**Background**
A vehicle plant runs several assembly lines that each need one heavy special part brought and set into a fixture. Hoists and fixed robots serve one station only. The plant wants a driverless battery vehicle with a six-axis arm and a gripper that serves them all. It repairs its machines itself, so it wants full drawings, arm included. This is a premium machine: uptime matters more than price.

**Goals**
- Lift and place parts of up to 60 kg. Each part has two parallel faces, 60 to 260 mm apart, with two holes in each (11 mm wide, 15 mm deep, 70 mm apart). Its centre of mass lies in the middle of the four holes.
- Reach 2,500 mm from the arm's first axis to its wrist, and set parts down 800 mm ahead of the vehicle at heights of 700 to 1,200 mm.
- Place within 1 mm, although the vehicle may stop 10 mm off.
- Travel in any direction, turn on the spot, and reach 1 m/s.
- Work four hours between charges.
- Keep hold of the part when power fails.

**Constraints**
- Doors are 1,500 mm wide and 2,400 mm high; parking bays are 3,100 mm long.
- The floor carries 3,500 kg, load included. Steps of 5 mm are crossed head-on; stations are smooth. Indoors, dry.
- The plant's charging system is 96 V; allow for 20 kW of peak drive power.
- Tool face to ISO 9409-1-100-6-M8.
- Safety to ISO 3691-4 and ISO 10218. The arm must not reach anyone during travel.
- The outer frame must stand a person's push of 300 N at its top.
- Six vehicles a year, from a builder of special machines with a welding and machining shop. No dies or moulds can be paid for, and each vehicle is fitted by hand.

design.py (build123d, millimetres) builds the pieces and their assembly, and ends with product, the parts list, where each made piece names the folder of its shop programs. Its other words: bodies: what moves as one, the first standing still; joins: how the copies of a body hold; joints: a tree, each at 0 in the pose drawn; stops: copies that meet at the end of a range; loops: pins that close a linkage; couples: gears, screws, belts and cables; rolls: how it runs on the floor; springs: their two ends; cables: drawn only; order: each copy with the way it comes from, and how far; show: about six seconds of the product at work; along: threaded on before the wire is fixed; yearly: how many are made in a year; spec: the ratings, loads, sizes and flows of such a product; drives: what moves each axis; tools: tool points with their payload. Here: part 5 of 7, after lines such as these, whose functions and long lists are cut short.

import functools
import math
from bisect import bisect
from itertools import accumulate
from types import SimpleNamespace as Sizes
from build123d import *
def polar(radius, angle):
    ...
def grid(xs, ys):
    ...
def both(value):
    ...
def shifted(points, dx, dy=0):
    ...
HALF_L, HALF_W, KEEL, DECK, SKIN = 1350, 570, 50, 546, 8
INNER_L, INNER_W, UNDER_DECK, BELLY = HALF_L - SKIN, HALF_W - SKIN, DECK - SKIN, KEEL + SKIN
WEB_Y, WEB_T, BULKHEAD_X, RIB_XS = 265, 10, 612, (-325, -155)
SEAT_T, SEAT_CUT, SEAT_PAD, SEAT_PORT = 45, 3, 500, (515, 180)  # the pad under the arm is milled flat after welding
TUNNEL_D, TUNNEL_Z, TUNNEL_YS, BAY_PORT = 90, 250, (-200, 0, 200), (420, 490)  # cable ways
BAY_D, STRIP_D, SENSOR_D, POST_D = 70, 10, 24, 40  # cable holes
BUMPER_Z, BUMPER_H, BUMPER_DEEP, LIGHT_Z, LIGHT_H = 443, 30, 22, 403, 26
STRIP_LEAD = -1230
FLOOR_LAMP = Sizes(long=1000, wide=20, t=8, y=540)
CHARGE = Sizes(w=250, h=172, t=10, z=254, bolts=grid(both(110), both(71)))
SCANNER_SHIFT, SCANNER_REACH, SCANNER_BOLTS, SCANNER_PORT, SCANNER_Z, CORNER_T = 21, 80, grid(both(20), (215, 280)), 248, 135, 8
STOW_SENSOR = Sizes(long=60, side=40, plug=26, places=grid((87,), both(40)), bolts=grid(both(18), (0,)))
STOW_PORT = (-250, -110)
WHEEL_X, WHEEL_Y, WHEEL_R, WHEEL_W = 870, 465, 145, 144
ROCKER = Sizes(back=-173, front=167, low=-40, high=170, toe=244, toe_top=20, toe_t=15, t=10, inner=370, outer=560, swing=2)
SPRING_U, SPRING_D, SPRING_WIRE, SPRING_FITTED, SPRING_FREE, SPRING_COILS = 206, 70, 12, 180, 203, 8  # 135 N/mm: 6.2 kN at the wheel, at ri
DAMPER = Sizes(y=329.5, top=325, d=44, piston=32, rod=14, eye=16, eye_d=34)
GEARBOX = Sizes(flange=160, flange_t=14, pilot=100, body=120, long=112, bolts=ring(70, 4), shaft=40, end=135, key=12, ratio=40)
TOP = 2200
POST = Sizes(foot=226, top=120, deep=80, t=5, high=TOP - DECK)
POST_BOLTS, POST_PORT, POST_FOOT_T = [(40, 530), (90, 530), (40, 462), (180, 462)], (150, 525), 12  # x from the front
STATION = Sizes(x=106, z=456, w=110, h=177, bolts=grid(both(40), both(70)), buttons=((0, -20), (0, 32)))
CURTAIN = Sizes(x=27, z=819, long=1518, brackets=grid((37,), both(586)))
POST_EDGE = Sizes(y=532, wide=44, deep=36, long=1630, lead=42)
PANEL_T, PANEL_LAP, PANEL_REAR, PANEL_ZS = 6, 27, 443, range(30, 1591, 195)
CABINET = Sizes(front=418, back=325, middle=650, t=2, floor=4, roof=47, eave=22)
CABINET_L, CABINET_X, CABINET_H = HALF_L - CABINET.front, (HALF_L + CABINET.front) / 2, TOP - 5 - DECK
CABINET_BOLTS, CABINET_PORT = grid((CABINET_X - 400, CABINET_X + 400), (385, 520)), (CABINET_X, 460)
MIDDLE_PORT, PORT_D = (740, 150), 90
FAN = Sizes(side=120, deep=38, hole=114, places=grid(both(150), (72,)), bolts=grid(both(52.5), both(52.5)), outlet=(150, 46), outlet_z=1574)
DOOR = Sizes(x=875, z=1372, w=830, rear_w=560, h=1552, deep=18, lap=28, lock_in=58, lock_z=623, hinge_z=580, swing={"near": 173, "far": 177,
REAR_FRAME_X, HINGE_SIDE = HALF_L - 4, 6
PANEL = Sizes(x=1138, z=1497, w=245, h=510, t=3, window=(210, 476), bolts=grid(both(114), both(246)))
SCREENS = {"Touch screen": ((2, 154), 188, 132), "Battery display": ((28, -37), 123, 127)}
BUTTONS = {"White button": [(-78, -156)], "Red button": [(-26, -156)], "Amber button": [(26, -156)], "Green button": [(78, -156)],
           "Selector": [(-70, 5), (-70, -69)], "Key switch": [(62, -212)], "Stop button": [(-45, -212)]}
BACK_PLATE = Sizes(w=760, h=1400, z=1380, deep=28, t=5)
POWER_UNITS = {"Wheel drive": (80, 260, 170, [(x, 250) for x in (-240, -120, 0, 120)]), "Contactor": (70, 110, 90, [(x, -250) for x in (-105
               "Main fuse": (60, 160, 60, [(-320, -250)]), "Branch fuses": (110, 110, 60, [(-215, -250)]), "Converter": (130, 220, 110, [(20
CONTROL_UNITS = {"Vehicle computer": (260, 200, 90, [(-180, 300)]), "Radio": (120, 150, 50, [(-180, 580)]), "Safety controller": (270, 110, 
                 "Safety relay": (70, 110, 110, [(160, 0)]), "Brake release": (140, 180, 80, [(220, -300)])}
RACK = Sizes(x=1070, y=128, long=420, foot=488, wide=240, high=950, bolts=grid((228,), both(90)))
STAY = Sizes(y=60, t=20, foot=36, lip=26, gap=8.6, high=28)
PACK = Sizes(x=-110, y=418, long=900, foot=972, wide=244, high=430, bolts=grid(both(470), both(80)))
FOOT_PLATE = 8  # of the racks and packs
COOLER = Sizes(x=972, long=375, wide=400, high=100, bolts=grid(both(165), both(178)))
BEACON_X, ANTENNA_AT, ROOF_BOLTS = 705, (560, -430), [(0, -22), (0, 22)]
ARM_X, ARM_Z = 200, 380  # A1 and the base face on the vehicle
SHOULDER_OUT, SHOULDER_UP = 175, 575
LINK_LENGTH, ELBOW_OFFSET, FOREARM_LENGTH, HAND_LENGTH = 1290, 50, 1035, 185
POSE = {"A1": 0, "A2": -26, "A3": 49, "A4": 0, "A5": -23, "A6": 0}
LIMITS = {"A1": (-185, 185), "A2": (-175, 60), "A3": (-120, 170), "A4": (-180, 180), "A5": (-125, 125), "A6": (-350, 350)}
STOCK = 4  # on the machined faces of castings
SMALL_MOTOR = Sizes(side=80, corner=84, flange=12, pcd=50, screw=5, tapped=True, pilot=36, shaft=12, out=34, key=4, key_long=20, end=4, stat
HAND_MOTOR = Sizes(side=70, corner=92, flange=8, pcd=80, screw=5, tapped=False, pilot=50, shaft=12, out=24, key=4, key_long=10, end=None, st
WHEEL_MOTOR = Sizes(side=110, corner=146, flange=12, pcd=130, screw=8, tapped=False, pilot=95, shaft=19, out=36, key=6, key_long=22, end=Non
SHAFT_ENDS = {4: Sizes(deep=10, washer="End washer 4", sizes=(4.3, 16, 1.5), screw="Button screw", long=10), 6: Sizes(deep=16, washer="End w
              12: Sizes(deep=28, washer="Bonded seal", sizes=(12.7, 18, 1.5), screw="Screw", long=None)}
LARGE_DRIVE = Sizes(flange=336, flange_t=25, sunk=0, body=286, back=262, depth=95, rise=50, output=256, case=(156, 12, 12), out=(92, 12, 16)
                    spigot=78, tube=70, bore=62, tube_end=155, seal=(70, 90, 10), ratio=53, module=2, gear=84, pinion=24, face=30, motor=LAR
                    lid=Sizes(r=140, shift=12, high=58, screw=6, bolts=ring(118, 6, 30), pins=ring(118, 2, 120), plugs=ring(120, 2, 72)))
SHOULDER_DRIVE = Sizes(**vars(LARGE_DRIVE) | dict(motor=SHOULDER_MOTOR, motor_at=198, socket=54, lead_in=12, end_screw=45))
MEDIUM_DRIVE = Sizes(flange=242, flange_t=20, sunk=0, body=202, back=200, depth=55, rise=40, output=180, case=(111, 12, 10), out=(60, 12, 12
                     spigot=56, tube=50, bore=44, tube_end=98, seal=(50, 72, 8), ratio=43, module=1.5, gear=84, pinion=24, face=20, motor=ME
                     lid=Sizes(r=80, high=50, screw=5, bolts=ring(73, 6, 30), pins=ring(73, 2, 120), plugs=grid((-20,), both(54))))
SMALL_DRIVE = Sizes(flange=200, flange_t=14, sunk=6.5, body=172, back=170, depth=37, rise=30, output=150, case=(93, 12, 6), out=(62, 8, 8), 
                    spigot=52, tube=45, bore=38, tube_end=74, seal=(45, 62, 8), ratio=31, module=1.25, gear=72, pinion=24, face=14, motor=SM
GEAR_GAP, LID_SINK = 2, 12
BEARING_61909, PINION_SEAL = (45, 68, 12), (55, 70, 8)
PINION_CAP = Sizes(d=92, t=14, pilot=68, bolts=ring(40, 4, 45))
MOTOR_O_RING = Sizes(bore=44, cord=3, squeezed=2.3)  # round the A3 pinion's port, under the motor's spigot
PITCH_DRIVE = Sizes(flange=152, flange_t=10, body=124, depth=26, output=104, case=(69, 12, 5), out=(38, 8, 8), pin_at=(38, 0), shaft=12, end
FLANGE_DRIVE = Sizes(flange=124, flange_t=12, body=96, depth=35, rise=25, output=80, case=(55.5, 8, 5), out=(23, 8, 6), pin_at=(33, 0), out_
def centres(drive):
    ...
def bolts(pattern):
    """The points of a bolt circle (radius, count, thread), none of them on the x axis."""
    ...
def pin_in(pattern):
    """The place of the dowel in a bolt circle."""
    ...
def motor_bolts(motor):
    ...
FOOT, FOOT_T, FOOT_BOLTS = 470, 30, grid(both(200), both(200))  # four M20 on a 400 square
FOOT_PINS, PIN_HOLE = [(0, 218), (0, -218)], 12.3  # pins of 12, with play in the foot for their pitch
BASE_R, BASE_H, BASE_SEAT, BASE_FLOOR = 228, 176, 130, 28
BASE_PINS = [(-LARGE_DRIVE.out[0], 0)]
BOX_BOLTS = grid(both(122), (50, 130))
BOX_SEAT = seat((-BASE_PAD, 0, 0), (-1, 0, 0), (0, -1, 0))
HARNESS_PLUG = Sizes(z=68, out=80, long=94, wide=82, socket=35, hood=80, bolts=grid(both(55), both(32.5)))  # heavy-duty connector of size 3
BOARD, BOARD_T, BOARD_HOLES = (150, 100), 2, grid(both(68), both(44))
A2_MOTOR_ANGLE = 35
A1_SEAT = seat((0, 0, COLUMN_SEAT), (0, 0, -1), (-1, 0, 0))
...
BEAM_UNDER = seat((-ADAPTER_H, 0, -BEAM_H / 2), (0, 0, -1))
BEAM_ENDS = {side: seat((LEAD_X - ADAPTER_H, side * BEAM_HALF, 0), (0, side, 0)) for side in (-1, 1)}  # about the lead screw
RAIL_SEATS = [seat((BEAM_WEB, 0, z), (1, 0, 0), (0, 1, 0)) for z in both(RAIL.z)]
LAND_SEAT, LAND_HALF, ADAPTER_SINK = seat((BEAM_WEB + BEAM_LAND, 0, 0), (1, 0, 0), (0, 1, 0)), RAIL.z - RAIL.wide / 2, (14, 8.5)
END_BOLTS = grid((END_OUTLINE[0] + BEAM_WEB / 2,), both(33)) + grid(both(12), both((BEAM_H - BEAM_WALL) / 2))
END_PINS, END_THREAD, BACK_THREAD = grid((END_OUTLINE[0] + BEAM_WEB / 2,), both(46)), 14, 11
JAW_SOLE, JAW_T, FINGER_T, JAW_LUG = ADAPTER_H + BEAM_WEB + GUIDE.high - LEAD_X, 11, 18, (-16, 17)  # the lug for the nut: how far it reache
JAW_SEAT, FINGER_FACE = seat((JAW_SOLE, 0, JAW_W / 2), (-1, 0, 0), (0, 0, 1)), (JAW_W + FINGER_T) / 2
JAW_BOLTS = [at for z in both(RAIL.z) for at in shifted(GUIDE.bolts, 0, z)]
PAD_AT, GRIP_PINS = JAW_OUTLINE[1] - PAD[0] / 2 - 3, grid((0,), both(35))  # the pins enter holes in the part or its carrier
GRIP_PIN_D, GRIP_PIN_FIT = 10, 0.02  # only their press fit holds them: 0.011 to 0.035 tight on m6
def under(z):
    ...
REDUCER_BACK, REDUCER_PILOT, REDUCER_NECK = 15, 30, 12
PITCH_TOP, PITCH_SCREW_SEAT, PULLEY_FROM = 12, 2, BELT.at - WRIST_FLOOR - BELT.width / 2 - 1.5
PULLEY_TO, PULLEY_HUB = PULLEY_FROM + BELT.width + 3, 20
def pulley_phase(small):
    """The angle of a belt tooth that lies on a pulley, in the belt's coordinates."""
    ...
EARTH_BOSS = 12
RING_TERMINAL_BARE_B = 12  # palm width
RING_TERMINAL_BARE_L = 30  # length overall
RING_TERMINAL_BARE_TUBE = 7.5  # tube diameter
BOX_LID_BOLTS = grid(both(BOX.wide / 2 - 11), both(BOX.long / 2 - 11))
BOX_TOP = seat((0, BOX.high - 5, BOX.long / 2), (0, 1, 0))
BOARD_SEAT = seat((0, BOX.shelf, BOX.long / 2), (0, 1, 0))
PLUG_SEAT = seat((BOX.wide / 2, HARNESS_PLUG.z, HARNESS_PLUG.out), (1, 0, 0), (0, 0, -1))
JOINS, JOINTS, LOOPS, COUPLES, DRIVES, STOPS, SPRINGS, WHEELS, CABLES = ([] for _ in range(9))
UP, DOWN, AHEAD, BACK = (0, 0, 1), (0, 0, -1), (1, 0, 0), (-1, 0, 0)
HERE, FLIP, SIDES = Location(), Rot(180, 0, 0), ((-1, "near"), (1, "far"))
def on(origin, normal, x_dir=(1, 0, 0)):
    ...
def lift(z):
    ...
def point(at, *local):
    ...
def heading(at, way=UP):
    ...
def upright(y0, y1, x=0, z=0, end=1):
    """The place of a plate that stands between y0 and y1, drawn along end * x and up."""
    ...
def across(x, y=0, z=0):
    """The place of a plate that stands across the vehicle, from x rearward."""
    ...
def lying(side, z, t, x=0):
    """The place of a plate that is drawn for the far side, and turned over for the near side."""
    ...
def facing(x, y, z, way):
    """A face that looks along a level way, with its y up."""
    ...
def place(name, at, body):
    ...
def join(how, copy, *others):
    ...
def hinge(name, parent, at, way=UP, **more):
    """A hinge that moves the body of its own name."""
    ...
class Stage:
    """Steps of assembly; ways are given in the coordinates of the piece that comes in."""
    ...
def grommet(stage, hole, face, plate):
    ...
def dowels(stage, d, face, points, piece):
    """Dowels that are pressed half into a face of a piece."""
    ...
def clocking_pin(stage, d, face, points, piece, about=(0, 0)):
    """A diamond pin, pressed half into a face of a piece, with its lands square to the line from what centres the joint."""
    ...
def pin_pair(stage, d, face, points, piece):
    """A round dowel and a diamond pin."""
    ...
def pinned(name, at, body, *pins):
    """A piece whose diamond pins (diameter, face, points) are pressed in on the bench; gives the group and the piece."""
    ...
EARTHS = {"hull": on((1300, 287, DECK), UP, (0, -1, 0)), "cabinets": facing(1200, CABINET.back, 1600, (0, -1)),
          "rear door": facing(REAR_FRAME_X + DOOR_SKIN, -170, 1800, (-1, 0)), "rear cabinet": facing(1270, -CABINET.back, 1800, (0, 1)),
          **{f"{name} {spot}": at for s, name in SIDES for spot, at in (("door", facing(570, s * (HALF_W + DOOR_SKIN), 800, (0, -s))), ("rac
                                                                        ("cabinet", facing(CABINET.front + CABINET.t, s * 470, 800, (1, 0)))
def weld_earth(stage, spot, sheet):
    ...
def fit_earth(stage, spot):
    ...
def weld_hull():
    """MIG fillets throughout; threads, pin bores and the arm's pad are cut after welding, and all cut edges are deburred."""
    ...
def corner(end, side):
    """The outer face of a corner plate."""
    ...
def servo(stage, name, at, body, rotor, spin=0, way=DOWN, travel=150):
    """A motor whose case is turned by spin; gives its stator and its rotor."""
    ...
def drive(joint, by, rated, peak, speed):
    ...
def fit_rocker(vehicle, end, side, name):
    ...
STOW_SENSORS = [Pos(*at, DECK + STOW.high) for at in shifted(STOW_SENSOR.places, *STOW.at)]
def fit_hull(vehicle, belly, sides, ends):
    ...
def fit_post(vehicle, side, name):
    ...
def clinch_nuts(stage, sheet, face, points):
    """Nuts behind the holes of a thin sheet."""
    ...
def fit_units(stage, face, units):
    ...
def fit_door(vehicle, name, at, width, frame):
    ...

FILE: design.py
def fit_cabinets(vehicle):
    """The sheets are stitch-welded, then powder-coated as one."""
    stage, c = Stage("cabinets"), CABINET
    weld = lambda name, at, way, *others, travel=100: join("weld", stage.put(name, at, way, travel), *others)
    wall_z = (DECK + TOP - c.roof) / 2
    wall = stage.put("Middle wall", across(c.middle, 0, wall_z))
    shells, frames, roofs, backs = [], [], [], []
    for (s, name), plate in zip(SIDES, ("Control plate", "Power plate")):
        shell = weld("Cabinet shell", on((CABINET_X, s * c.back, DECK), UP, (s, 0, 0)), (0, 1, 0), wall)
        floor = weld("Cabinet floor", lying(s, DECK, c.floor), (0, 1, 0), shell, travel=260)
        backs.append(facing(CABINET_X, s * (c.back + c.t + BACK_PLATE.deep), BACK_PLATE.z, (0, s)))
        weld(plate, backs[-1] * Rot(0, 180, 0), DOWN, shell, travel=260)
        for spot in (f"{name} cabinet", f"{name} rack", "rear cabinet" if s < 0 else "cabinets"):
            weld_earth(stage, spot, shell)
        group = Stage(f"{name} frame")
        frames.append(join("weld", group.put("Door frame", upright(s * HALF_W, s * (HALF_W - c.t))), shell, floor))
        clinch_nuts(group, frames[-1], facing(0, s * (HALF_W - c.t), 0, (0, -s)), [(s * x, z) for x, z in SIDE_FRAME_BOLTS])
        stage.take(group, way=(0, s, 0), travel=100)
        shells.append(shell)
    group = Stage("rear frame")
    frames.append(join("weld", group.put("Rear frame", across(REAR_FRAME_X - c.t)), *shells))
    clinch_nuts(group, frames[-1], facing(REAR_FRAME_X - c.t, 0, 0, (-1, 0)), [(-y, z) for y, z in REAR_FRAME_BOLTS])
    stage.take(group, way=AHEAD, travel=100)
    for (s, name), shell in zip(SIDES, shells):
        roofs.append(weld(f"{name.capitalize()} roof", Pos(CABINET_X, s * ROOF_Y, TOP) * FLIP, DOWN, shell))
    weld("Middle roof", Pos(MIDDLE_X, 0, TOP) * FLIP, DOWN, wall, frames[2], *roofs)
    for face, units in zip(backs, (CONTROL_UNITS, POWER_UNITS)):
        fit_units(stage, face, units)
    for x, z in FAN.places:
        at = facing(CABINET_X + x, c.back + c.t, DECK + z, (0, 1))
        stage.put("Cabinet fan", at, travel=60)
        stage.reach_in((0, 0, 120), (0, 300, 0))
        stage.screws(4, 10, at * lift(-c.t) * FLIP, FAN.bolts)
    for spot in ("near cabinet", "far cabinet", "rear cabinet", "near rack", "far rack", "cabinets"):
        fit_earth(stage, spot)
    for name, at, bolts_at in (("Cooler", (COOLER.x, 0), COOLER.bolts), ("Beacon", (BEACON_X, 0), ROOF_BOLTS), ("Antenna", ANTENNA_AT, ROOF_BOLTS)):
        stage.put(name, Pos(*at, TOP))
        stage.buttons(5, 10, Pos(*at, TOP - c.t) * FLIP, bolts_at)
    vehicle.take(stage)
    fit_earth(vehicle, "hull")
    for (s, _), name in zip(SIDES, ("Arm controller", "Inverter")):
        vehicle.put(name, Pos(RACK.x, s * RACK.y, DECK), AHEAD, STAY.lip)
        vehicle.reach_in((0, 0, 90), (600, 0, 0))
    vehicle.screws(8, 16, lift(DECK + FOOT_PLATE), RACK_BOLTS)
    vehicle.reach_in((0, 0, 100), (200, 0, 0))
    for x, y in mirrored(CABINET_BOLTS):
        vehicle.screws(8, 12, Pos(x, y, DECK + c.floor))
        vehicle.reach_in((CABINET_X - x, 0, 150), (0, math.copysign(300, y), 0))
    for (s, name), frame in zip(SIDES, frames):
        fit_door(vehicle, name, on((DOOR.x, s * (HALF_W + DOOR.deep), DOOR.z), (0, -s, 0)), DOOR.w, frame)
    fit_door(vehicle, "rear", on((REAR_FRAME_X + DOOR.deep, 0, DOOR.z), BACK, (0, 1, 0)), DOOR.rear_w, frames[2])


# ---------------------------------------------------------------- arm
AT_BASE = Pos(ARM_X, 0, ARM_Z) * Rot(0, 0, 180)
AT_COLUMN = AT_BASE * Rot(0, 0, POSE["A1"])
AT_LINK = AT_COLUMN * Pos(SHOULDER_OUT, 0, SHOULDER_UP) * Rot(0, POSE["A2"], 0)
AT_ELBOW = AT_LINK * Pos(LINK_LENGTH, 0, 0) * Rot(0, POSE["A3"], 0)
AT_FOREARM = AT_ELBOW * lift(ELBOW_OFFSET) * Rot(POSE["A4"], 0, 0)
AT_WRIST = AT_FOREARM * Pos(FOREARM_LENGTH, 0, 0)
AT_HAND = AT_WRIST * Rot(0, POSE["A5"], 0)
AT_TOOL = AT_HAND * Pos(HAND_LENGTH, 0, 0) * Rot(POSE["A6"], 0, 0)
AT_BEAM = AT_TOOL * Pos(ADAPTER_H, 0, 0)
AT_BANDS = {name: AT_FOREARM * on((b.at - b.wide / 2, 0, 0), AHEAD, (0, *polar(1, BAND_ANGLE))) for name, b in BANDS.items()}
LEFT = (0, 1, 0)


def axis(name, parent, moves, at, way):
    hinge(name, parent, at, way, moves=moves, range=[limit - POSE[name] for limit in LIMITS[name]])


def hollow_reducer(name, size, d, at, body, output_at, output_body, length):
    """A reducer for the seat at, built aside with its gear."""
    group, geared, shaft = Stage(f"{name} reducer", body), at * Rot(0, 0, 180 / d.gear), f"{name} input"
    case, output, sleeve = group.unit([(f"{size} reducer case", at, body), (f"{size} reducer output", output_at, output_body), (f"{size} reducer input", geared, shaft)])
    gear = group.put(f"{size} gear", geared * lift(-d.end - d.face), DOWN, 60, shaft)
    group.screws(d.hub[2], length, geared * under(head_sink(d) - d.end - d.face).location, bolts(d.hub), shaft)
    hinge(shaft, body, at)
    COUPLES.append({"follows": shaft, "drive": name, "ratio": -d.ratio, "between": [sleeve, output], "unit": True})
    return Sizes(name=name, size=size, d=d, at=at, motor_at=at * Pos(centres(d), 0, -d.motor_at), group=group, case=case, output=output, gear=gear)


def seat_reducer(stage, r, casting, length):
    """The large gear case stands out on one side: it goes through the seat off centre, ahead of its reducer."""
    d = r.d
    clocking_pin(stage, d.pin, r.at, pin_in(d.case), casting)
    stage.take(r.group, r.at, travel=REDUCER_PILOT + 2 if r.size == "Large" else 200)
    if r.size == "Large":
        stage.reach_in(heading(r.at, (0.5 - d.lid.shift, 0, 0)), heading(r.at, (0, 0, 250)))
    stage.screws(d.case[2], length, r.at * lift(d.flange_t - d.sunk), bolts(d.case))


def fit_gear_case(stage, r, length):
    d, lid, group, back = r.d, r.d.lid, Stage(f"{r.name} gear case", stage.body), r.at * under(-r.d.depth).location
    case = group.put(f"{r.size} gear case", back)
    join("press", group.put(f"{r.size} tube seal", back * under(gear_room(d)[1] + d.seal[2]).location, travel=70), case)
    for at in lid.plugs:
        group.put("Oil plug", back * Pos(*at, lid.high), travel=15)
    pin_pair(stage, 6, back, lid.pins, r.case)
    stage.take(group, back)
    stage.screws(lid.screw, length, back * lift(lid.high - LID_SINK), lid.bolts)
    return back * Pos(centres(d), 0, lid.high)


def large_gear_unit(name, d, at, output_at, output_body):
    """The reducer of A1 or A2 with its gear case, ready for the motor's pinion."""
    r = hollow_reducer(name, "Large", d, at, "column", output_at, output_body, 35)
    top, cap = fit_gear_case(r.group, r, 55), Stage(f"{name} pinion cap", "column")
    join("press", cap.put("Pinion cap", top), cap.put("Pinion seal", top * under(PINION_CAP.t).location, DOWN, 20))
    r.group.take(cap, top, travel=90)
    r.group.screws(4, 25, top * lift(PINION_CAP.t), PINION_CAP.bolts)
    return r


def hold_hub(stage, thread, face, body, length=None):
    """The washer and the screw in a shaft's end."""
    end = SHAFT_ENDS[thread]
    stage.put(end.washer, face, travel=20, body=body)
    stage.screws(thread, length or end.long, face * lift(end.sizes[2]), body=body, kind=end.screw)


def geared_motor(stage, r, motor, spin, size=None):
    """Fits a motor with its pinion; gives both."""
    group, rotor = Stage(f"{r.name} motor"), f"{r.name} rotor"
    by = servo(group, motor, r.motor_at, stage.body, rotor, spin)
    pinion = group.put(f"{size or r.size} pinion", r.motor_at, travel=r.d.motor.out + 10, body=rotor)
    hold_hub(group, r.d.motor.end, r.motor_at * lift(washer_seat(r.d)), rotor, r.d.end_screw)
    stage.take(group, r.motor_at, DOWN)
    return by, pinion


def screw_motor(stage, r, spin, length):
    motor = r.d.motor
    stage.screws(motor.screw, length, r.motor_at * Rot(0, 0, spin) * under(-motor.flange).location, motor_bolts(motor))


def mesh(r, by, pinion, rated, peak, speed):
    COUPLES.append({"follows": f"{r.name} rotor", "drive": f"{r.name} input", "ratio": -r.d.gear / r.d.pinion, "between": [pinion, r.gear]})
    drive(r.name, by, rated, peak, speed)


def screw_hub(stage, hub, length):
    stage.screws(hub.drive.out[2], length, AT_LINK * hub_plane(hub, LINK_FACE + HUB_FLOOR).location, bolts(hub.drive.out), "link")


def cap_holes(stage, face, points, piece):
    for at in points:
        join("press", stage.put("Access cap", face * Pos(*at), travel=20), piece)


def output_on(hub):
    return AT_LINK * hub_plane(hub, LINK_FACE - hub.drive.rise).location


def build_shoulder():
    arm, d = Stage("arm", "column"), LARGE_DRIVE
    a1, a2, floor = (AT_COLUMN * face.location for face in (A1_SEAT, A2_SEAT, FLOOR_SEAT))
    axis("A1", "frame", "column", AT_BASE, UP)
    axis("A2", "column", "link", AT_LINK, LEFT)
    column = arm.put("Column", AT_COLUMN)
    cap_holes(arm, AT_COLUMN * lift(A1_ACCESS_Z), A1_ACCESS, column)
    cap_holes(arm, floor, A2_ACCESS, column)
    grommet(arm, POST_D, floor * Pos(*CHEEK_PORT), column)
    join("press", arm.put("Gauge cartridge", AT_COLUMN * CARTRIDGE_SEAT.location, travel=20), column)
    arm.unit([(name, AT_COLUMN * BUFFER_SEAT.location, "column") for name in ("Buffer stud", "Arm buffer")], travel=30)
    reducer = large_gear_unit("A1", d, a1, AT_BASE * A1_SEAT.location, "frame")
    seat_reducer(arm, reducer, column, 45)
    arm.take(pinned("Base", AT_BASE, "frame", (d.pin, level(BASE_SEAT), BASE_PINS))[0], AT_BASE, DOWN, 100)
    arm.screws(16, 50, AT_BASE * under(BASE_SEAT - BASE_FLOOR).location, bolts(d.out), "frame")
    mesh(reducer, *geared_motor(arm, reducer, "Large motor", -90), 4000, 9000, 175)
    screw_motor(arm, reducer, -90, 35)

    reducer = large_gear_unit("A2", SHOULDER_DRIVE, a2, output_on(LOWER_HUB), "link")
    seat_reducer(arm, reducer, column, 45)
    arm.put("Resolver box", floor * Pos(*RESOLVER_AT), travel=260)
    arm.screws(6, 20, floor * lift(RESOLVER_FOOT), RESOLVER_BOLTS)
    mesh(reducer, *geared_motor(arm, reducer, "Shoulder motor", A2_MOTOR_ANGLE, "Shoulder"), 4000, 9000, 170)
    screw_motor(arm, reducer, A2_MOTOR_ANGLE, 35)

    box = AT_BASE * BOX_SEAT.location
    arm.put("Junction box", box, body="frame")
    arm.screws(8, 20, box * lift(8), BOX_BOLTS, "frame")
    arm.unit([(name, box * PLUG_SEAT.location, "frame") for name in ("Harness socket", "Harness plug")], travel=60)
    arm.screws(5, 12, box * PLUG_SEAT.offset(5).location, HARNESS_PLUG.bolts, "frame")
    arm.put("Brake board", box * BOARD_SEAT.location, travel=120, body="frame")
    arm.screws(3, 8, box * BOARD_SEAT.offset(BOARD_T).location, BOARD_HOLES, "frame")
    link, _ = pinned("Link", AT_LINK, "link", *((hub.drive.pin, hub_seat(hub), pin_in(hub.drive.out)) for hub in (LOWER_HUB, UPPER_HUB)))
    arm.take(link, AT_LINK, (0, -1, 0), 100)
    screw_hub(arm, LOWER_HUB, 50)
    return arm


def build_elbow():
    stage, d = Stage("elbow", "elbow"), MEDIUM_DRIVE
    a3, a4, side, front = (AT_ELBOW * face.location for face in (A3_SEAT, A4_SEAT, SIDE_SEAT, FRONT_SEAT))
    axis("A3", "link", "elbow", AT_ELBOW, LEFT)
    axis("A4", "elbow", "forearm", AT_FOREARM, AHEAD)
    casting = stage.put("Elbow housing", AT_ELBOW)
    reducer = hollow_reducer("A3", "Elbow", d, a3, "elbow", output_on(UPPER_HUB), "link", 25)
    seat_reducer(stage, reducer, casting, 40)
    port = fit_gear_case(stage, reducer, 50)
    stage.put("Motor O-ring", port * lift(MOTOR_O_RING.squeezed / 2 - O_RING_SEAT[1]), travel=150)
    mesh(reducer, *geared_motor(stage, reducer, "Elbow motor", 180), 1400, 3300, 170)
    screw_motor(stage, reducer, 180, 25)

    cup, d, output = Stage("roll housing", "elbow"), SMALL_DRIVE, AT_FOREARM * ALONG.offset(CUP_SEAT).location
    housing = cup.put("Roll housing", front)
    join("press", cup.put("Roll tube seal", front * lift(CUP_SEAL_AT)), housing)
    for spot in CUP_PLUGS:
        cup.put("Oil plug", front * spot.location, travel=15)
    reducer = hollow_reducer("A4", "Roll", d, a4, "elbow", output, "forearm", 20)
    mesh(reducer, *geared_motor(cup, reducer, "Wrist motor", 180), 260, 650, 250)
    cup.screws(5, 25, front * lift(CUP_FLOOR), shifted(motor_bolts(d.motor), *ROLL_MOTOR_AT))
    clocking_pin(stage, 6, front, CUP_PINS, casting)
    stage.take(cup, front)
    stage.screws(6, 80, front * lift(CUP_SCREW_SEAT), CUP_BOLTS)
    seat_reducer(stage, reducer, housing, 20)
    join("glue", stage.put("Roll liner", output * lift(d.rise - ROLL_LINER[2]), travel=ROLL_LINER[2] + 10, body="forearm"), reducer.output)
    disc, _ = pinned("Roll flange", output * lift(d.rise), "forearm", (d.pin, under(0), pin_in(d.out)), (6, level(ROLL_FACE), TUBE_PINS))
    stage.take(disc, output, travel=100)
    stage.screws(8, 35, output * lift(d.rise + ROLL_FACE + STOCK), bolts(d.out), "forearm")

    stage.put("Splitter plate", side)
    face = side * lift(BEAM_WALL)
    stage.screws(8, 20, face, SPLITTER_BOLTS)
    fit_units(stage, face, SPLITTER_UNITS)
    fit_holder(stage, face * Pos(SPLITTER_X, HOLDER_Y))
    return stage


def fit_holder(stage, at):
    stage.put("Hose holder", at, travel=20)
    stage.screws(5, 50, at * lift(HOLDER_H), grid(both(HOLDER_PITCH), (0,)))

def build_hand():
    stage, d, nose = Stage("hand", "hand"), FLANGE_DRIVE, AT_HAND * NOSE_SEAT.location
    axis("A5", "forearm", "hand", AT_HAND, LEFT)
    axis("A6", "hand", "flange", AT_TOOL, AHEAD)
    casting = stage.put("Hand", AT_HAND)
    group, motor, output = Stage("A6 drive", "hand"), nose * lift(-d.depth), AT_TOOL * ALONG.offset(NOSE_END - HAND_LENGTH).location
    _, slow, fast = group.unit([("Flange reducer case", nose, "hand"), ("Flange reducer output", output, "flange"), ("Flange reducer input", motor, "A6 rotor")])
    by = servo(group, "Hand motor", motor, "hand", "A6 rotor")
    group.screws(5, 16, motor * under(-HAND_MOTOR.flange).location, motor_bolts(HAND_MOTOR))
    stage.take(group, nose)
    stage.screws(5, 20, nose * lift(d.flange_t), bolts(d.case))
    COUPLES.append({"follows": "A6 rotor", "drive": "A6", "ratio": -d.ratio, "between": [fast, slow], "unit": True})
    drive("A6", by, 105, 260, 360)
    disc, _ = pinned("Tool flange", output * lift(d.rise), "flange", (6, under(0), [d.pin_at]), (8, level(TOOL_T), [TOOL_PIN]))
    stage.take(disc, output, travel=100)
    stage.screws(6, 20, output * lift(d.rise + TOOL_SCREW_SEAT), bolts(d.out), "flange")
    at = AT_HAND * cheek(1, HAND_SIDE - BEARING_61909[2]).location
    outside, inside = stage.unit([("Thin bearing outer ring", at, "hand"), ("Thin bearing inner ring", at, "forearm")], travel=30)
    join("press", outside, casting)
    clocking_pin(stage, 6, AT_HAND * cheek(-1, HAND_RECESS).location, [PITCH_DRIVE.pin_at], casting)
    return stage, inside


def build_forearm():
    stage, d = Stage("forearm", "forearm"), PITCH_DRIVE
    floor, other = AT_WRIST * cheek(-1).location, AT_WRIST * cheek(1).location
    tube = stage.put("Forearm", AT_FOREARM)
    for name, at in AT_BANDS.items():
        ear = at * BAND_SEAT.location * Pos(*band_bolt(BANDS[name]))
        join("clamp", stage.put(name, at, travel=200), tube)
        stage.screws(5, 30, ear)
        stage.put("Locknut M5", ear * lift(-2 * BAND_EAR) * FLIP, travel=15)
    for at in WRIST_PINS:
        clocking_pin(stage, 8, AT_FOREARM * TUBE_FRONT_SEAT.location, [at], tube)
    stage.put("Wrist housing", AT_WRIST, AHEAD)
    inside = AT_FOREARM * TUBE_REAR_SEAT.offset(TUBE_FROM - TUBE_TO + TUBE_END).location
    stage.enter([place("Wrist washer", inside * Pos(*at), "forearm") for at in WRIST_BOLTS], inside, UP, TUBE_TO - TUBE_FROM)
    stage.screws(8, 40, inside * lift(WRIST_WASHER[2]), WRIST_BOLTS)
    hand, bearing = build_hand()
    stage.take(hand, AT_HAND, AHEAD)
    stub = join("press", stage.put("Wrist stub", other, travel=60), bearing)
    join("glue", stage.put("Cable liner", other * lift(STUB[0][1]), travel=40), stub)
    stage.screws(5, 16, other * lift(5), STUB_BOLTS)
    stage.put("Lead coupling", other * Pos(*COUPLING.at), travel=40)
    stage.screws(4, 10, other * Pos(*COUPLING.at, 4), COUPLING.bolts)
    belt = AT_WRIST * on((0, -BELT.at, 0), (0, -1, 0), BACK)
    large, small = (belt * Pos(BELT.centres * k, 0, WRIST_FLOOR - BELT.at) * Rot(0, 0, pulley_phase(k)) for k in (0, 1))
    output = AT_HAND * cheek(-1).location
    _, slow, fast = stage.unit([("Pitch reducer case", floor, "forearm"), ("Pitch reducer output", output, "hand"), ("Pitch reducer input", large, "A5 input")], travel=70)
    stage.screws(5, 20, floor * lift(d.flange_t), bolts(d.case))
    stage.screws(8, 40, output * lift(PITCH_SCREW_SEAT), bolts(d.out), "hand")
    hinge("A5 input", "forearm", large)
    group = Stage("A5 motor", "forearm")
    by = servo(group, "Wrist motor", small, "forearm", "A5 rotor", -pulley_phase(1))
    group.put("Motor mount", floor)
    group.screws(5, 16, floor * lift(MOTOR_MOUNT_T), shifted(motor_bolts(SMALL_MOTOR), -BELT.centres))
    stage.take(group, floor)
    stage.screws(5, 16, floor * lift(MOTOR_MOUNT_T), MOUNT_BOLTS)
    pulleys = []
    for name, at, thread, body in (("Small pulley", small, SMALL_MOTOR.end, "A5 rotor"), ("Large pulley", large, d.end, "A5 input")):
        pulleys.append(stage.put(name, at * lift(PULLEY_FROM), travel=40, body=body))
        hold_hub(stage, thread, at * lift(PULLEY_TO), body)
    band = place("Wrist belt", belt, "forearm")
    stage.steps.append({"put": [band], "in_place": "wound"})
    COUPLES.extend([{"follows": "A5 input", "drive": "A5", "ratio": -d.ratio, "between": [fast, slow], "unit": True}, {"follows": "A5 rotor", "drive": "A5 input", "between": pulleys, "belt": band}])
    drive("A5", by, 285, 700, 250)
    return stage


def fit_gripper(arm):
    face, back = AT_TOOL * ALONG.location, AT_BEAM * BEAM_BACK.location
    arm.body = "flange"
    arm.take(pinned("Gripper adapter", face, "flange", (6, level(ADAPTER_H), ADAPTER_PINS))[0], face, travel=100)
    arm.screws(8, 30, face * lift(ADAPTER_DISC), TOOL_BOLTS)
    beam = Stage("gripper beam", "flange")
    channel = beam.put("Gripper beam", AT_BEAM)
    carrier = back * Pos(-CARRIER.y, 0, CARRIER.t)
    beam.put("Module carrier", carrier * lift(-CARRIER.t), travel=30)
    beam.screws(5, 25, carrier * lift(-CARRIER.sunk), CARRIER.bolts)
    beam.put("Tool module", carrier)
    beam.buttons(5, 12, carrier * lift(4), MODULE.bolts)
    fit_holder(beam, carrier * Pos(0, CLAMP_Z))
    below = AT_BEAM * BEAM_UNDER.location * Pos(CAMERA.x, 0)
    beam.put("Camera", below)
    beam.buttons(5, 12, below * lift(4), CAMERA.bolts)
    rails, sides = [AT_BEAM * spot.location for spot in RAIL_SEATS], ((-1, "far"), (1, "near"))
    for at in rails:
        beam.put("Guide rail", at, travel=50)
        beam.screws(4, 16, at * lift(RAIL.high - RAIL.sink), RAIL.bolts)
    for (side, name), at in grid(sides, rails):
        beam.put("Guide block", at * Pos(side * (JAW_AT - JAW_W / 2), 0), (side, 0, 0), 150, f"{name} jaw")
    arm.take(beam, face)
    arm.screws(8, 20, AT_BEAM * LAND_SEAT.offset(-ADAPTER_SINK[1]).location, ADAPTER_BOLTS)

    inward = lambda side, y: AT_TOOL * on((LEAD_X, side * y, 0), (0, -side, 0))
    slide, middle, nuts, jaws = Stage("jaw slide", "flange"), inward(-1, 0), [], []
    screw = slide.put("Lead screw", middle, body="lead screw")
    for side, name in sides:
        jaw, at = Stage(f"{name} jaw", f"{name} jaw"), inward(side, JAW_AT)
        jaws.append(jaw.put("Jaw", at))
        nuts.append(join("press", jaw.put(f"{'Right' if side > 0 else 'Left'} lead nut", at, DOWN, 60), jaws[-1]))
        dowels(jaw, GRIP_PIN_D, at * Pos(PAD_AT, 0, FINGER_FACE), GRIP_PINS, jaws[-1])
        slide.take(jaw, at, DOWN, 170)
    arm.take(slide, face)
    for (side, name), jaw in zip(sides, jaws):
        at = inward(side, JAW_AT)
        arm.screws(4, 16, at * JAW_SEAT.offset(-JAW_T).location * FLIP, JAW_BOLTS, f"{name} jaw")
        join("glue", arm.put("Jaw pad", at * Pos(PAD_AT, 0, FINGER_FACE), travel=30, body=f"{name} jaw"), jaw)

    driven, held = (AT_BEAM * BEAM_ENDS[side].location for side in (-1, 1))
    for at in (driven, held):
        pin_pair(arm, 6, at, END_PINS, channel)
    arm.put("Bearing spacer", held, travel=40, body="lead screw")
    arm.put("Bearing end", held, travel=50)
    arm.screws(4, 30, held * lift(BEARING_END_T), END_BOLTS)
    arm.unit([(f"Screw bearing {name} ring", held * lift(BEARING_SPACER[2]), body) for name, body in (("outer", "flange"), ("inner", "lead screw"))], travel=40)
    arm.put("Bearing cover", held * lift(BEARING_END_T), travel=20)
    arm.screws(4, 12, held * lift(BEARING_END_T + BEARING_COVER.t), BEARING_COVER.bolts)
    arm.put("Lead locknut", held * lift(BEARING_END_T), travel=20, body="lead screw")
    end, motor = Stage("beam end", "flange"), inward(-1, BEAM_HALF + END_T)
    plate = end.put("Beam end", driven)
    join("press", end.put("Screw bush", driven, DOWN, 20), plate)
    by = end.unit([("Jaw motor", motor, "flange"), ("Jaw motor shaft", motor, "lead screw")], DOWN, JAW_MOTOR.long + 10)
    end.screws(4, 16, motor * lift(END_T - JAW_MOTOR_SINK), JAW_MOTOR_BOLTS)
    arm.take(end, driven, travel=JAW_MOTOR.long + 10)
    arm.screws(4, 25, driven * lift(END_T), END_BOLTS)
    for side, name in ((1, "near"), (-1, "far")):
        JOINTS.append({"name": f"{name} jaw", "type": "slide", "on": "flange", "moves": f"{name} jaw", "at": point(inward(side, JAW_AT)), "axis": heading(inward(side, 0)), "range": list(JAW_STROKE)})
    hinge("lead screw", "flange", middle)
    COUPLES.extend([{"follows": "lead screw", "drive": "near jaw", "ratio": 360 / LEAD_PITCH, "between": [screw, nuts[1]], "unit": True},
                    {"follows": "far jaw", "drive": "lead screw", "ratio": LEAD_PITCH / 360, "between": [nuts[0], screw], "unit": True}])
    # 6 N m on the self-locking screw drives each jaw with 1600 N, of which about 1250 reach the pad. The four pins carry the part by form:
    # 60 kg at 3 g, 120 mm beyond them, is 1.6 kN on a pin, 20 MPa in shear.
    DRIVES.append({"joint": "near jaw", "by": by, "rated": 1600, "peak": 2200, "speed": 6})


def close_arm(arm):
    """The covers go on when the harness has been drawn in and plugged."""
    lid, side = AT_BASE * BOX_SEAT.location * BOX_TOP.location, AT_ELBOW * SIDE_SEAT.location
    arm.put("Junction lid", lid, travel=20, body="frame")
    arm.buttons(5, 16, lid * lift(5), BOX_LID_BOLTS, "frame")
    for hub, name in ((LOWER_HUB, "Lower hub cover"), (UPPER_HUB, "Upper hub cover")):
        arm.put(name, AT_LINK * hub_plane(hub, hub.top).location, body="link")
        arm.buttons(6, 12, AT_LINK * hub_plane(hub, hub.top + HUB_COVER_T).location, hub.bolts, "link")
    arm.put("Elbow cover", side, travel=130, body="elbow")
    arm.screws(5, 16, side * lift(ELBOW_COVER.foot), ELBOW_COVER_BOLTS, "elbow")
    for way in (-1, 1):
        rim = AT_WRIST * cheek(way, WRIST_SIDE).location
        arm.put("Wrist cover", rim, travel=40, body="forearm")
        arm.screws(4, 12, rim * lift(WRIST_COVER_FOOT), wrist_cover_bolts(), "forearm")


def build_arm():
    arm = build_shoulder()
    arm.take(build_elbow(), AT_ELBOW, LEFT)
    screw_hub(arm, UPPER_HUB, 45)
    arm.take(build_forearm(), AT_FOREARM, AHEAD)
    flange = AT_FOREARM * ALONG.offset(TUBE_FROM + TUBE_FLANGE).location
    for at in TUBE_BOLTS:
        arm.screws(6, 25, flange, [at], "forearm")
        arm.reach_in(heading(flange, (*at, 0)))
    fit_gripper(arm)
    close_arm(arm)
    return arm


def build_vehicle():
    vehicle, (hull, *plates) = Stage("vehicle"), weld_hull()
    vehicle.take(hull)
    for end, end_name in ((-1, "front"), (1, "rear")):
        for side, name in SIDES:
            fit_rocker(vehicle, end, side, f"{end_name} {name}")
    fit_hull(vehicle, *plates)
    for at in FOOT_PINS:
        join("press", vehicle.put("Foot dowel", AT_BASE * Pos(*at, -22), travel=60), "Arm seat-1")
    vehicle.take(build_arm(), travel=300)
    for x, y in FOOT_BOLTS:
        vehicle.screws(20, 70, AT_BASE * Pos(x, y, FOOT_T))
        vehicle.reach_in((0, 0, 160), heading(AT_BASE, (0, 3 * y, 0)))
    fit_cabinets(vehicle)
    for side, name in SIDES:
        fit_post(vehicle, side, name)
        vehicle.put("Clear panel", upright(side * HALF_W, side * (HALF_W + PANEL_T)), (0, 0, -side))
        face = facing(0, side * (HALF_W + PANEL_T), 0, (0, side))
        vehicle.enter([place("Panel screw", face * Pos(-side * x, z), "frame") for x, z in panel_bolts()], face, UP, 17)
    return vehicle


VEHICLE = build_vehicle()


# ================================================================ cables
# They are tied to the plates every 300 mm and on both sides of each port; the ties are left out
def wire(d, *corners, finish="black rubber"):
    """A cable along straight runs with rounded corners; a corner is a point on the frame, or (body, point)."""
    bodies, points = zip(*((c[0], Vector(*c[1])) if isinstance(c[0], str) else ("frame", Vector(*c)) for c, before in zip(corners, (None, *corners)) if c != before))
    runs = [b - a for a, b in zip(points, points[1:])]
    ways = [run.normalized() for run in runs]
    cuts = [0, *(4 * d * math.tan(math.radians(a.get_angle(b)) / 2) for a, b in zip(ways, ways[1:])), 0]
    room = [min(1, 0.98 * run.length / (a + b + 1e-9)) for run, a, b in zip(runs, cuts, cuts[1:])]
    cuts = [cut * min(room[max(k - 1, 0):k + 1]) for k, cut in enumerate(cuts)]
    entry = lambda k, shift, way: [bodies[k], [round(v, 2) + 0 for v in points[k] + way * shift], [round(v, 4) + 0 for v in way]]
    CABLES.append({"d": d, "finish": finish, "through": [e for k, way in enumerate(ways) for e in (entry(k, cuts[k], way), entry(k + 1, -cuts[k + 1], way))]})


def beside(corners, offset):
    """The corners of a cable that runs beside a way, offset at its start."""
    points, offset, out = [Vector(*c) for c in corners], Vector(*offset), []
    ways = [(b - a).normalized() for a, b in zip(points, points[1:])]
    for p, a, b in zip(points, ways[:1] + ways, ways + ways[-1:]):
        mitre = offset - a * (offset.dot(b) / (1 + a.dot(b)))
        out.append(tuple(p + mitre))
        offset = mitre - b * mitre.dot(b)
    return out


def within(body, at, *corners):
    return [(body, point(at, *c)) for c in corners]


def terminal(name, dx=0, k=0, back=0):
    """A terminal in the lower face of a unit on a back plate; back: for a second lug on the same stud."""
    side, units = (1, POWER_UNITS) if name in POWER_UNITS else (-1, CONTROL_UNITS)
    _, height, depth, places = units[name]
    return CABINET_X - side * places[k][0] + dx, side * (CABINET.back + CABINET.t + BACK_PLATE.deep + depth - 24 - back), BACK_PLATE.z + places[k][1] - height / 2


def hanging(at, drop):
    return at, (at[0], at[1], at[2] - drop)


def jumper(d, a, b, drop, clear_y=0, finish="black rubber"):
    """From one terminal to another: down, across, and up; at clear_y it passes in front of the units."""
    if not clear_y:
        low = min(a[2], b[2]) - drop
        return wire(d, a, (*a[:2], low), (*b[:2], low), b, finish=finish)
    wire(d, *hanging(a, drop), (a[0], clear_y, a[2] - drop), (b[0], clear_y, b[2] - drop), *hanging(b, drop)[::-1], finish=finish)


RED, BLUE, SIGNAL = "#b02818 rubber", "#1c3890 rubber", "#55575a rubber"
RACK_TOP, BAY_Z, LOFT_Z = DECK + RACK.high, BAY_PORT[1], 440


def wire_power():
    """Contactors 0 and 1 switch the two poles for the drives, 2 and 3 those of the charging plate; the converter is fed ahead of them."""
    lanes = iter(grid((-24, -8, 8, 24), (16, 0, -16)) + [(0, -32)])
    px, py = CABINET_PORT

    def down(start, z):
        """From a terminal of the far cabinet through its floor, to height z."""
        dx, dy = next(lanes)
        front = [(start[0], 530, start[2] - 190), (start[0], 530, 880)] if start[2] > BACK_PLATE.z else [(*start[:2], 880)]
        return [*(hanging(start, 70) if len(front) > 1 else [start]), *front, (px + dx, py + dy, 660), (px + dx, py + dy, z)]

    post = lambda y: [(BULKHEAD_X - 110, y, BAY_Z), (BULKHEAD_X - 180, y, BELLY + PACK.high - 15), (PACK.x + PACK.long / 2 + 12, y, BELLY + PACK.high - 15)]
    near, far = -BAY_PORT[0], BAY_PORT[0]
    wire(14, *post(near + 12)[::-1], (685, near + 12, BAY_Z), (685, far - 12, BAY_Z), *post(far - 12), finish=RED)  # the packs in series
    way = down(terminal("Contactor", -22, 1), BAY_Z)
    wire(14, *way, (760, far + 12, BAY_Z), *post(far + 12), finish=BLUE)
    for k, (dx, colour) in enumerate(((22, BLUE), (-22, RED))):  # to the inverter
        way, y, x = down(terminal("Contactor", dx, 1 - k), 410 + 20 * k), MIDDLE_PORT[1] + 20 * k - 10, RACK.x - 70
        wire(14, *way, (MIDDLE_PORT[0], y, way[-1][2]), (MIDDLE_PORT[0], y, RACK_TOP + 90), (x, y, RACK_TOP + 90), (x, y, RACK_TOP), finish=colour)
    for k, (end, side) in enumerate(grid((-1, 1), (-1, 1))):  # to the wheel motors: power, brake and resolver
        x, y, top = end * WHEEL_X + side * 21, side * (ROCKER.inner - GEARBOX.long - WHEEL_MOTOR.stator + 22), WHEEL_R + WHEEL_MOTOR.side / 2 + 30
        way, lane_y = down(terminal("Wheel drive", 24, k), 350 + 16 * k), TUNNEL_YS[2] + 16 * k - 8
        rocker, z = f"{'front' if end < 0 else 'rear'} {'near' if side < 0 else 'far'} rocker", way[-1][2]
        through = [(way[-1][0], lane_y + 60, z), (690, lane_y, z), (690, lane_y, TUNNEL_Z + 10), (-680, lane_y, TUNNEL_Z + 10), (-760, lane_y, 300), (x, y, 300)] if end < 0 else [(x, y, z)]
        wire(14, *way, *through, (rocker, (x, y, top)), finish="#d86a14 rubber")
    for k, (start, colour) in enumerate(((terminal("Contactor", -22, 2), RED), (terminal("Contactor", -22, 3), BLUE))):  # to the charging plate
        way, y = down(start, 450 + 16 * k), TUNNEL_YS[2] + 16 * k - 8
        wire(12, *way, (way[-1][0], y + 60, way[-1][2]), (665, y + 20, way[-1][2]), (665, y, TUNNEL_Z - 10), (-660, y, TUNNEL_Z - 10), (-780, 18 * k - 9, CHARGE.z), (-HALF_L, 18 * k - 9, CHARGE.z), finish=colour)
    way = down(terminal("Main fuse", 18), BAY_Z + 18)
    wire(14, *way, (way[-1][0], near - 12, BAY_Z + 18), (740, near - 12, BAY_Z), *post(near - 12), finish=RED)
    # to the near cabinet: 24 V, the drives' bus with safe torque off and brake supply, and the contactors' coils
    for n, (d, start) in enumerate(((10, terminal("Converter", 40)), (6, terminal("Wheel drive", -32, 3, 60)), (6, terminal("Contactor", 0, 2)))):
        way, rail, y = down(start, 480 - 12 * n), terminal("Terminal rail", 190 - 20 * n), 10 - py - 12 * n
        wire(d, *way, (px + 30, y, way[-1][2]), (px + 30, y, 700), *hanging(rail, 120)[::-1])
    fuses = lambda dx: terminal("Branch fuses", dx)
    jumper(14, terminal("Main fuse", 0), terminal("Contactor", 22), 130, finish=RED)
    jumper(12, terminal("Main fuse", 0, 0, 18), fuses(30), 50, finish=RED)
    jumper(12, fuses(12), terminal("Contactor", 22, 2), 110, finish=RED)
    jumper(12, terminal("Contactor", -22, 1, 18), terminal("Contactor", 22, 3, 18), 160, finish=BLUE)
    jumper(6, fuses(46), terminal("Brake resistor", -10), 30, 515, RED)
    jumper(6, terminal("Wheel drive", 8, 3, 100), terminal("Brake resistor", 10), 50, finish=BLUE)
    for k, (x, z) in enumerate(FAN.places):
        fan = (CABINET_X + x, CABINET.back + FAN.deep / 2, DECK + z + FAN.side / 2)
        wire(4, *hanging(terminal("Converter", -40 - 10 * k, 0, 72), 250), (fan[0], fan[1] + 25, fan[2] + 60), (fan[0], fan[1] + 14, fan[2]), finish=SIGNAL)
    jumper(8, fuses(-4), terminal("Converter", 0, 0, 60), 120, finish=RED)
    jumper(8, terminal("Contactor", -22, 1, 40), terminal("Converter", -20, 0, 60), 50, finish=BLUE)
    jumper(10, terminal("Contactor", -22, 0, 20), fuses(-22), 60, finish=RED)
    for k, (start, colour) in enumerate(((fuses(-42), RED), (terminal("Contactor", 22, 1, 20), BLUE))):
        jumper(10, start, terminal("Wheel drive", -4 - 14 * k), 80 + 14 * k, terminal("Wheel drive")[1], colour)
        for n in range(3):
            jumper(10, terminal("Wheel drive", -4 - 14 * k, n, 20), terminal("Wheel drive", -4 - 14 * k, n + 1), 45 + 14 * k, finish=colour)
    for n in range(3):
        jumper(6, terminal("Wheel drive", -32, n, 60), terminal("Wheel drive", -32, n + 1, 45), 28, finish=SIGNAL)
        jumper(5, terminal("Contactor", 0, n + 1, 50), terminal("Contactor", 0, n, 30), 85, finish=SIGNAL)
    wire(14, *((RACK.x + 120, y, RACK_TOP + z) for y, z in ((70, 0), (70, 70), (-70, 70), (-70, 0))))  # 3 x 400 V


def wire_earths():
    """The arm is bonded by the earth cores of its motor cables, and by its bare seat."""
    lug = lambda spot, run=0: point(EARTHS[spot], 0, RING_TERMINAL_BARE_B / 2 - RING_TERMINAL_BARE_L - run, EARTH_BOSS + RING_TERMINAL_BARE_TUBE / 2)
    earth = lambda *corners: wire(7, *corners, finish="#8fb020 rubber")
    for door_name in ("near", "far", "rear"):
        leaf, fixed = f"{door_name} door", f"{door_name} cabinet"
        earth((leaf, lug(leaf)), (leaf, lug(leaf, 130)), lug(fixed, 130), lug(fixed))
    for side, name in SIDES:
        x, y, z = lug(f"{name} rack", 70)
        earth(lug(f"{name} rack"), (x, y, z), (x, side * 210, z), (x, side * 210, RACK_TOP))
    x, y, _ = lug("cabinets")
    earth(lug("hull"), (x, *lug("hull")[1:]), (x, y, DECK + 150), lug("cabinets"))


def wire_signals():
    lanes, (px, py) = iter(enumerate(grid((-16, -8, 0, 8), (-24, -16, -8, 0, 8, 16, 24)) + grid((16,), (0, 8)))), CABINET_PORT
    rear_way = [(px, -py, 700), (px, -py, LOFT_Z), (675, -py, LOFT_Z), (675, TUNNEL_YS[0], LOFT_Z), (675, TUNNEL_YS[0], TUNNEL_Z)]
    front_way = [*rear_way, (-690, TUNNEL_YS[0], TUNNEL_Z), (-780, TUNNEL_YS[0], 290), (-950, TUNNEL_YS[0], 290), (-950, TUNNEL_YS[0], 480), (-1160, TUNNEL_YS[0], 480)]

    def signal(way, branch):
        """From the terminal rail along a way; branch gives the rest from the way's last point."""
        k, offset = next(lanes)
        run = beside(way, (*offset, 0))
        wire(6, *hanging(terminal("Terminal rail", 12 * k - 196), 100), *run, *branch(*run[-1]), finish=SIGNAL)

    def scanner(end, side):
        at = corner(end, side) * Pos(end * side * SCANNER_SHIFT, SCANNER_PORT)
        behind = point(at, 0, 0, -70)
        return lambda x, y, z: [(x, behind[1], z)] * (end < 0) + [(*behind[:2], z), behind, point(at)]

    high_way = [(px, -py, 700), (px, -py, 480)]
    for side, _ in SIDES:
        port_x, port_y, web = POST_PORT[0] - HALF_L, side * POST_PORT[1], side * (HALF_W - POST.t)
        signal(front_way, scanner(-1, side))
        signal(high_way, scanner(1, side))
        for z_strip in (BUMPER_Z, LIGHT_Z):
            signal(front_way, lambda x, y, z: [(STRIP_LEAD, y, z), (STRIP_LEAD, y, z_strip), (STRIP_LEAD, side * HALF_W, z_strip)])
        button = (STATION.x - HALF_L, side * (HALF_W - 32), DECK + STATION.z + STATION.buttons[0][1] - 19)
        signal(front_way, lambda x, y, z: [(x, port_y, z), (port_x + 5, port_y, DECK - 15), (port_x + 5, port_y, DECK + 150), *hanging(button, 120)[::-1]])
        wire(4, (*button[:2], button[2] + 38), (*button[:2], DECK + STATION.z + STATION.buttons[1][1] - 19), finish=SIGNAL)
        edge_y, edge_z = side * POST_EDGE.y, DECK + POST_EDGE.lead
        signal(front_way, lambda x, y, z: [(x, port_y + side * 8, z), (port_x, edge_y, DECK - 15), (port_x, edge_y, edge_z), (-HALF_L, edge_y, edge_z)])
        curtain = (CURTAIN.x - HALF_L, web - side * 20, DECK + 120)
        signal(front_way, lambda x, y, z: [(x, port_y, z), (port_x - 5, port_y, DECK - 15), (port_x - 5, port_y, curtain[2]), (curtain[0] + 30, *curtain[1:]), curtain])
        lamp = (FLOOR_LAMP.long / 2 - 20, side * FLOOR_LAMP.y)
        signal(high_way, lambda x, y, z: [(x, side * 330, z)] * (side > 0) + [(720, side * BAY_PORT[0], BAY_Z + 20), (540, side * BAY_PORT[0], BAY_Z + 20), (*lamp, 400), (*lamp, KEEL)])
    for z_strip in (BUMPER_Z, LIGHT_Z):
        signal(front_way, lambda x, y, z: [(x, 0, z), (-1260, 0, z_strip), (-HALF_L, 0, z_strip)])
        signal(high_way, lambda x, y, z: [(1180, y, z), (1180, 0, z), (1260, 0, z_strip), (HALF_L, 0, z_strip)])
    for end, side in grid((-1, 1), (-1, 1)):  # to the dampers' valves
        valve = (end * (WHEEL_X + SPRING_U), side * (DAMPER.y - 55), DAMPER.top - 43)
        signal(front_way[:-2] if end < 0 else high_way, lambda x, y, z: [(end * 990, side * 120, z), (end * 990, side * 120, valve[2])] * (end > 0) + [(valve[0], side * 120, valve[2]), valve])
    for k, end in enumerate(([(MIDDLE_PORT[0] - 20, 0, 1900), (BEACON_X, 0, 2000), (BEACON_X, 0, TOP)], [(MIDDLE_PORT[0] - 20, 20, 1700), (COOLER.x, 0, 2000), (COOLER.x, 0, TOP + 60)],
                             [(MIDDLE_PORT[0] - 25, 160, RACK_TOP + 170), (RACK.x, -60, RACK_TOP + 170), (RACK.x, -60, RACK_TOP)])):
        up_y = MIDDLE_PORT[1] + 10 * k - 10
        signal(high_way, lambda x, y, z: [(x, 0, z), (MIDDLE_PORT[0] - 25, up_y, z), (MIDDLE_PORT[0] - 25, up_y, 800), *end])
    plug_z = ARM_Z + HARNESS_PLUG.z - HARNESS_PLUG.wide / 2  # the brake release's eight cores, to the harness plug
    signal(rear_way, lambda x, y, z: [(SEAT_PORT[0] + 34, y, z), (SEAT_PORT[0] + 34, SEAT_PORT[1], z), (SEAT_PORT[0] + 34, SEAT_PORT[1], plug_z)])
    for at, dy in zip(STOW_SENSORS, both(3.5)):
        plug, port = point(at, -STOW_SENSOR.long / 2 - STOW_SENSOR.plug, 0, STOW_SENSOR.side / 2), (STOW_PORT[0], STOW_PORT[1] + dy)
        signal([*rear_way, (STOW_PORT[0], TUNNEL_YS[0], TUNNEL_Z)], lambda x, y, z: [(*port, 400), (*port, DECK + 22), (plug[0] - 22, *plug[1:]), plug])
    jumper(8, terminal("Terminal rail", 160, 0, 14), terminal("Brake release", 20, 0, 30), 70)  # unswitched 24 V in, and the eight cores back
    jumper(8, terminal("Terminal rail", 200), terminal("Safety controller", 100), 45, -505, SIGNAL)
    jumper(6, terminal("Safety controller", 120), terminal("Safety relay", -20), 35, finish=SIGNAL)
    jumper(8, terminal("Terminal rail", 180, 0, 14), terminal("Safety relay", 15), 70, -490)  # 24 V in, and switched back
    jumper(8, terminal("Safety controller", 60), terminal("Vehicle computer", 100), 45, -505, SIGNAL)
    jumper(6, terminal("Vehicle computer", 60), terminal("Radio", 30), 35, -480, SIGNAL)
    start = terminal("Radio", -30)
    wire(5, *hanging(start, 30), (*ANTENNA_AT, start[2] - 30), (*ANTENNA_AT, TOP))
    face, pin_x = facing(PANEL.x, -HALF_W - DOOR.deep, PANEL.z, (0, -1)), DOOR.x - DOOR.w / 2
    ends = [("Vehicle computer", (*at, PANEL.t - 42)) for at, _, _ in SCREENS.values()] + [("Safety controller", (*at, -44)) for places in BUTTONS.values() for at in places]
    starts = [terminal(unit, -120 + 10 * k) for k, (unit, _) in enumerate(ends)] + [terminal("Brake release", -20)]
    ends = [end for _, end in ends] + [(*shifted(BUTTONS["Key switch"], 0, 10)[0], -44)]  # the key switch's second contact
    for k, (start, end) in enumerate(zip(starts, ends)):  # to the door, with a loop that twists beside its hinges
        y, x = -490 - 5 * (k % 5), pin_x + 70 + 5 * (k // 5)
        back = point(face, *end[:2], -75)
        wire(4, *hanging(start, 25 + 5 * k), (x, y, start[2] - 25 - 5 * k), (x, y, 900 - 5 * k), ("near door", (x + 110, y - 30, 900 - 5 * k)), ("near door", (x + 110, y - 30, back[2] + k - 5)),
             ("near door", back), ("near door", point(face, *end)), finish=SIGNAL)
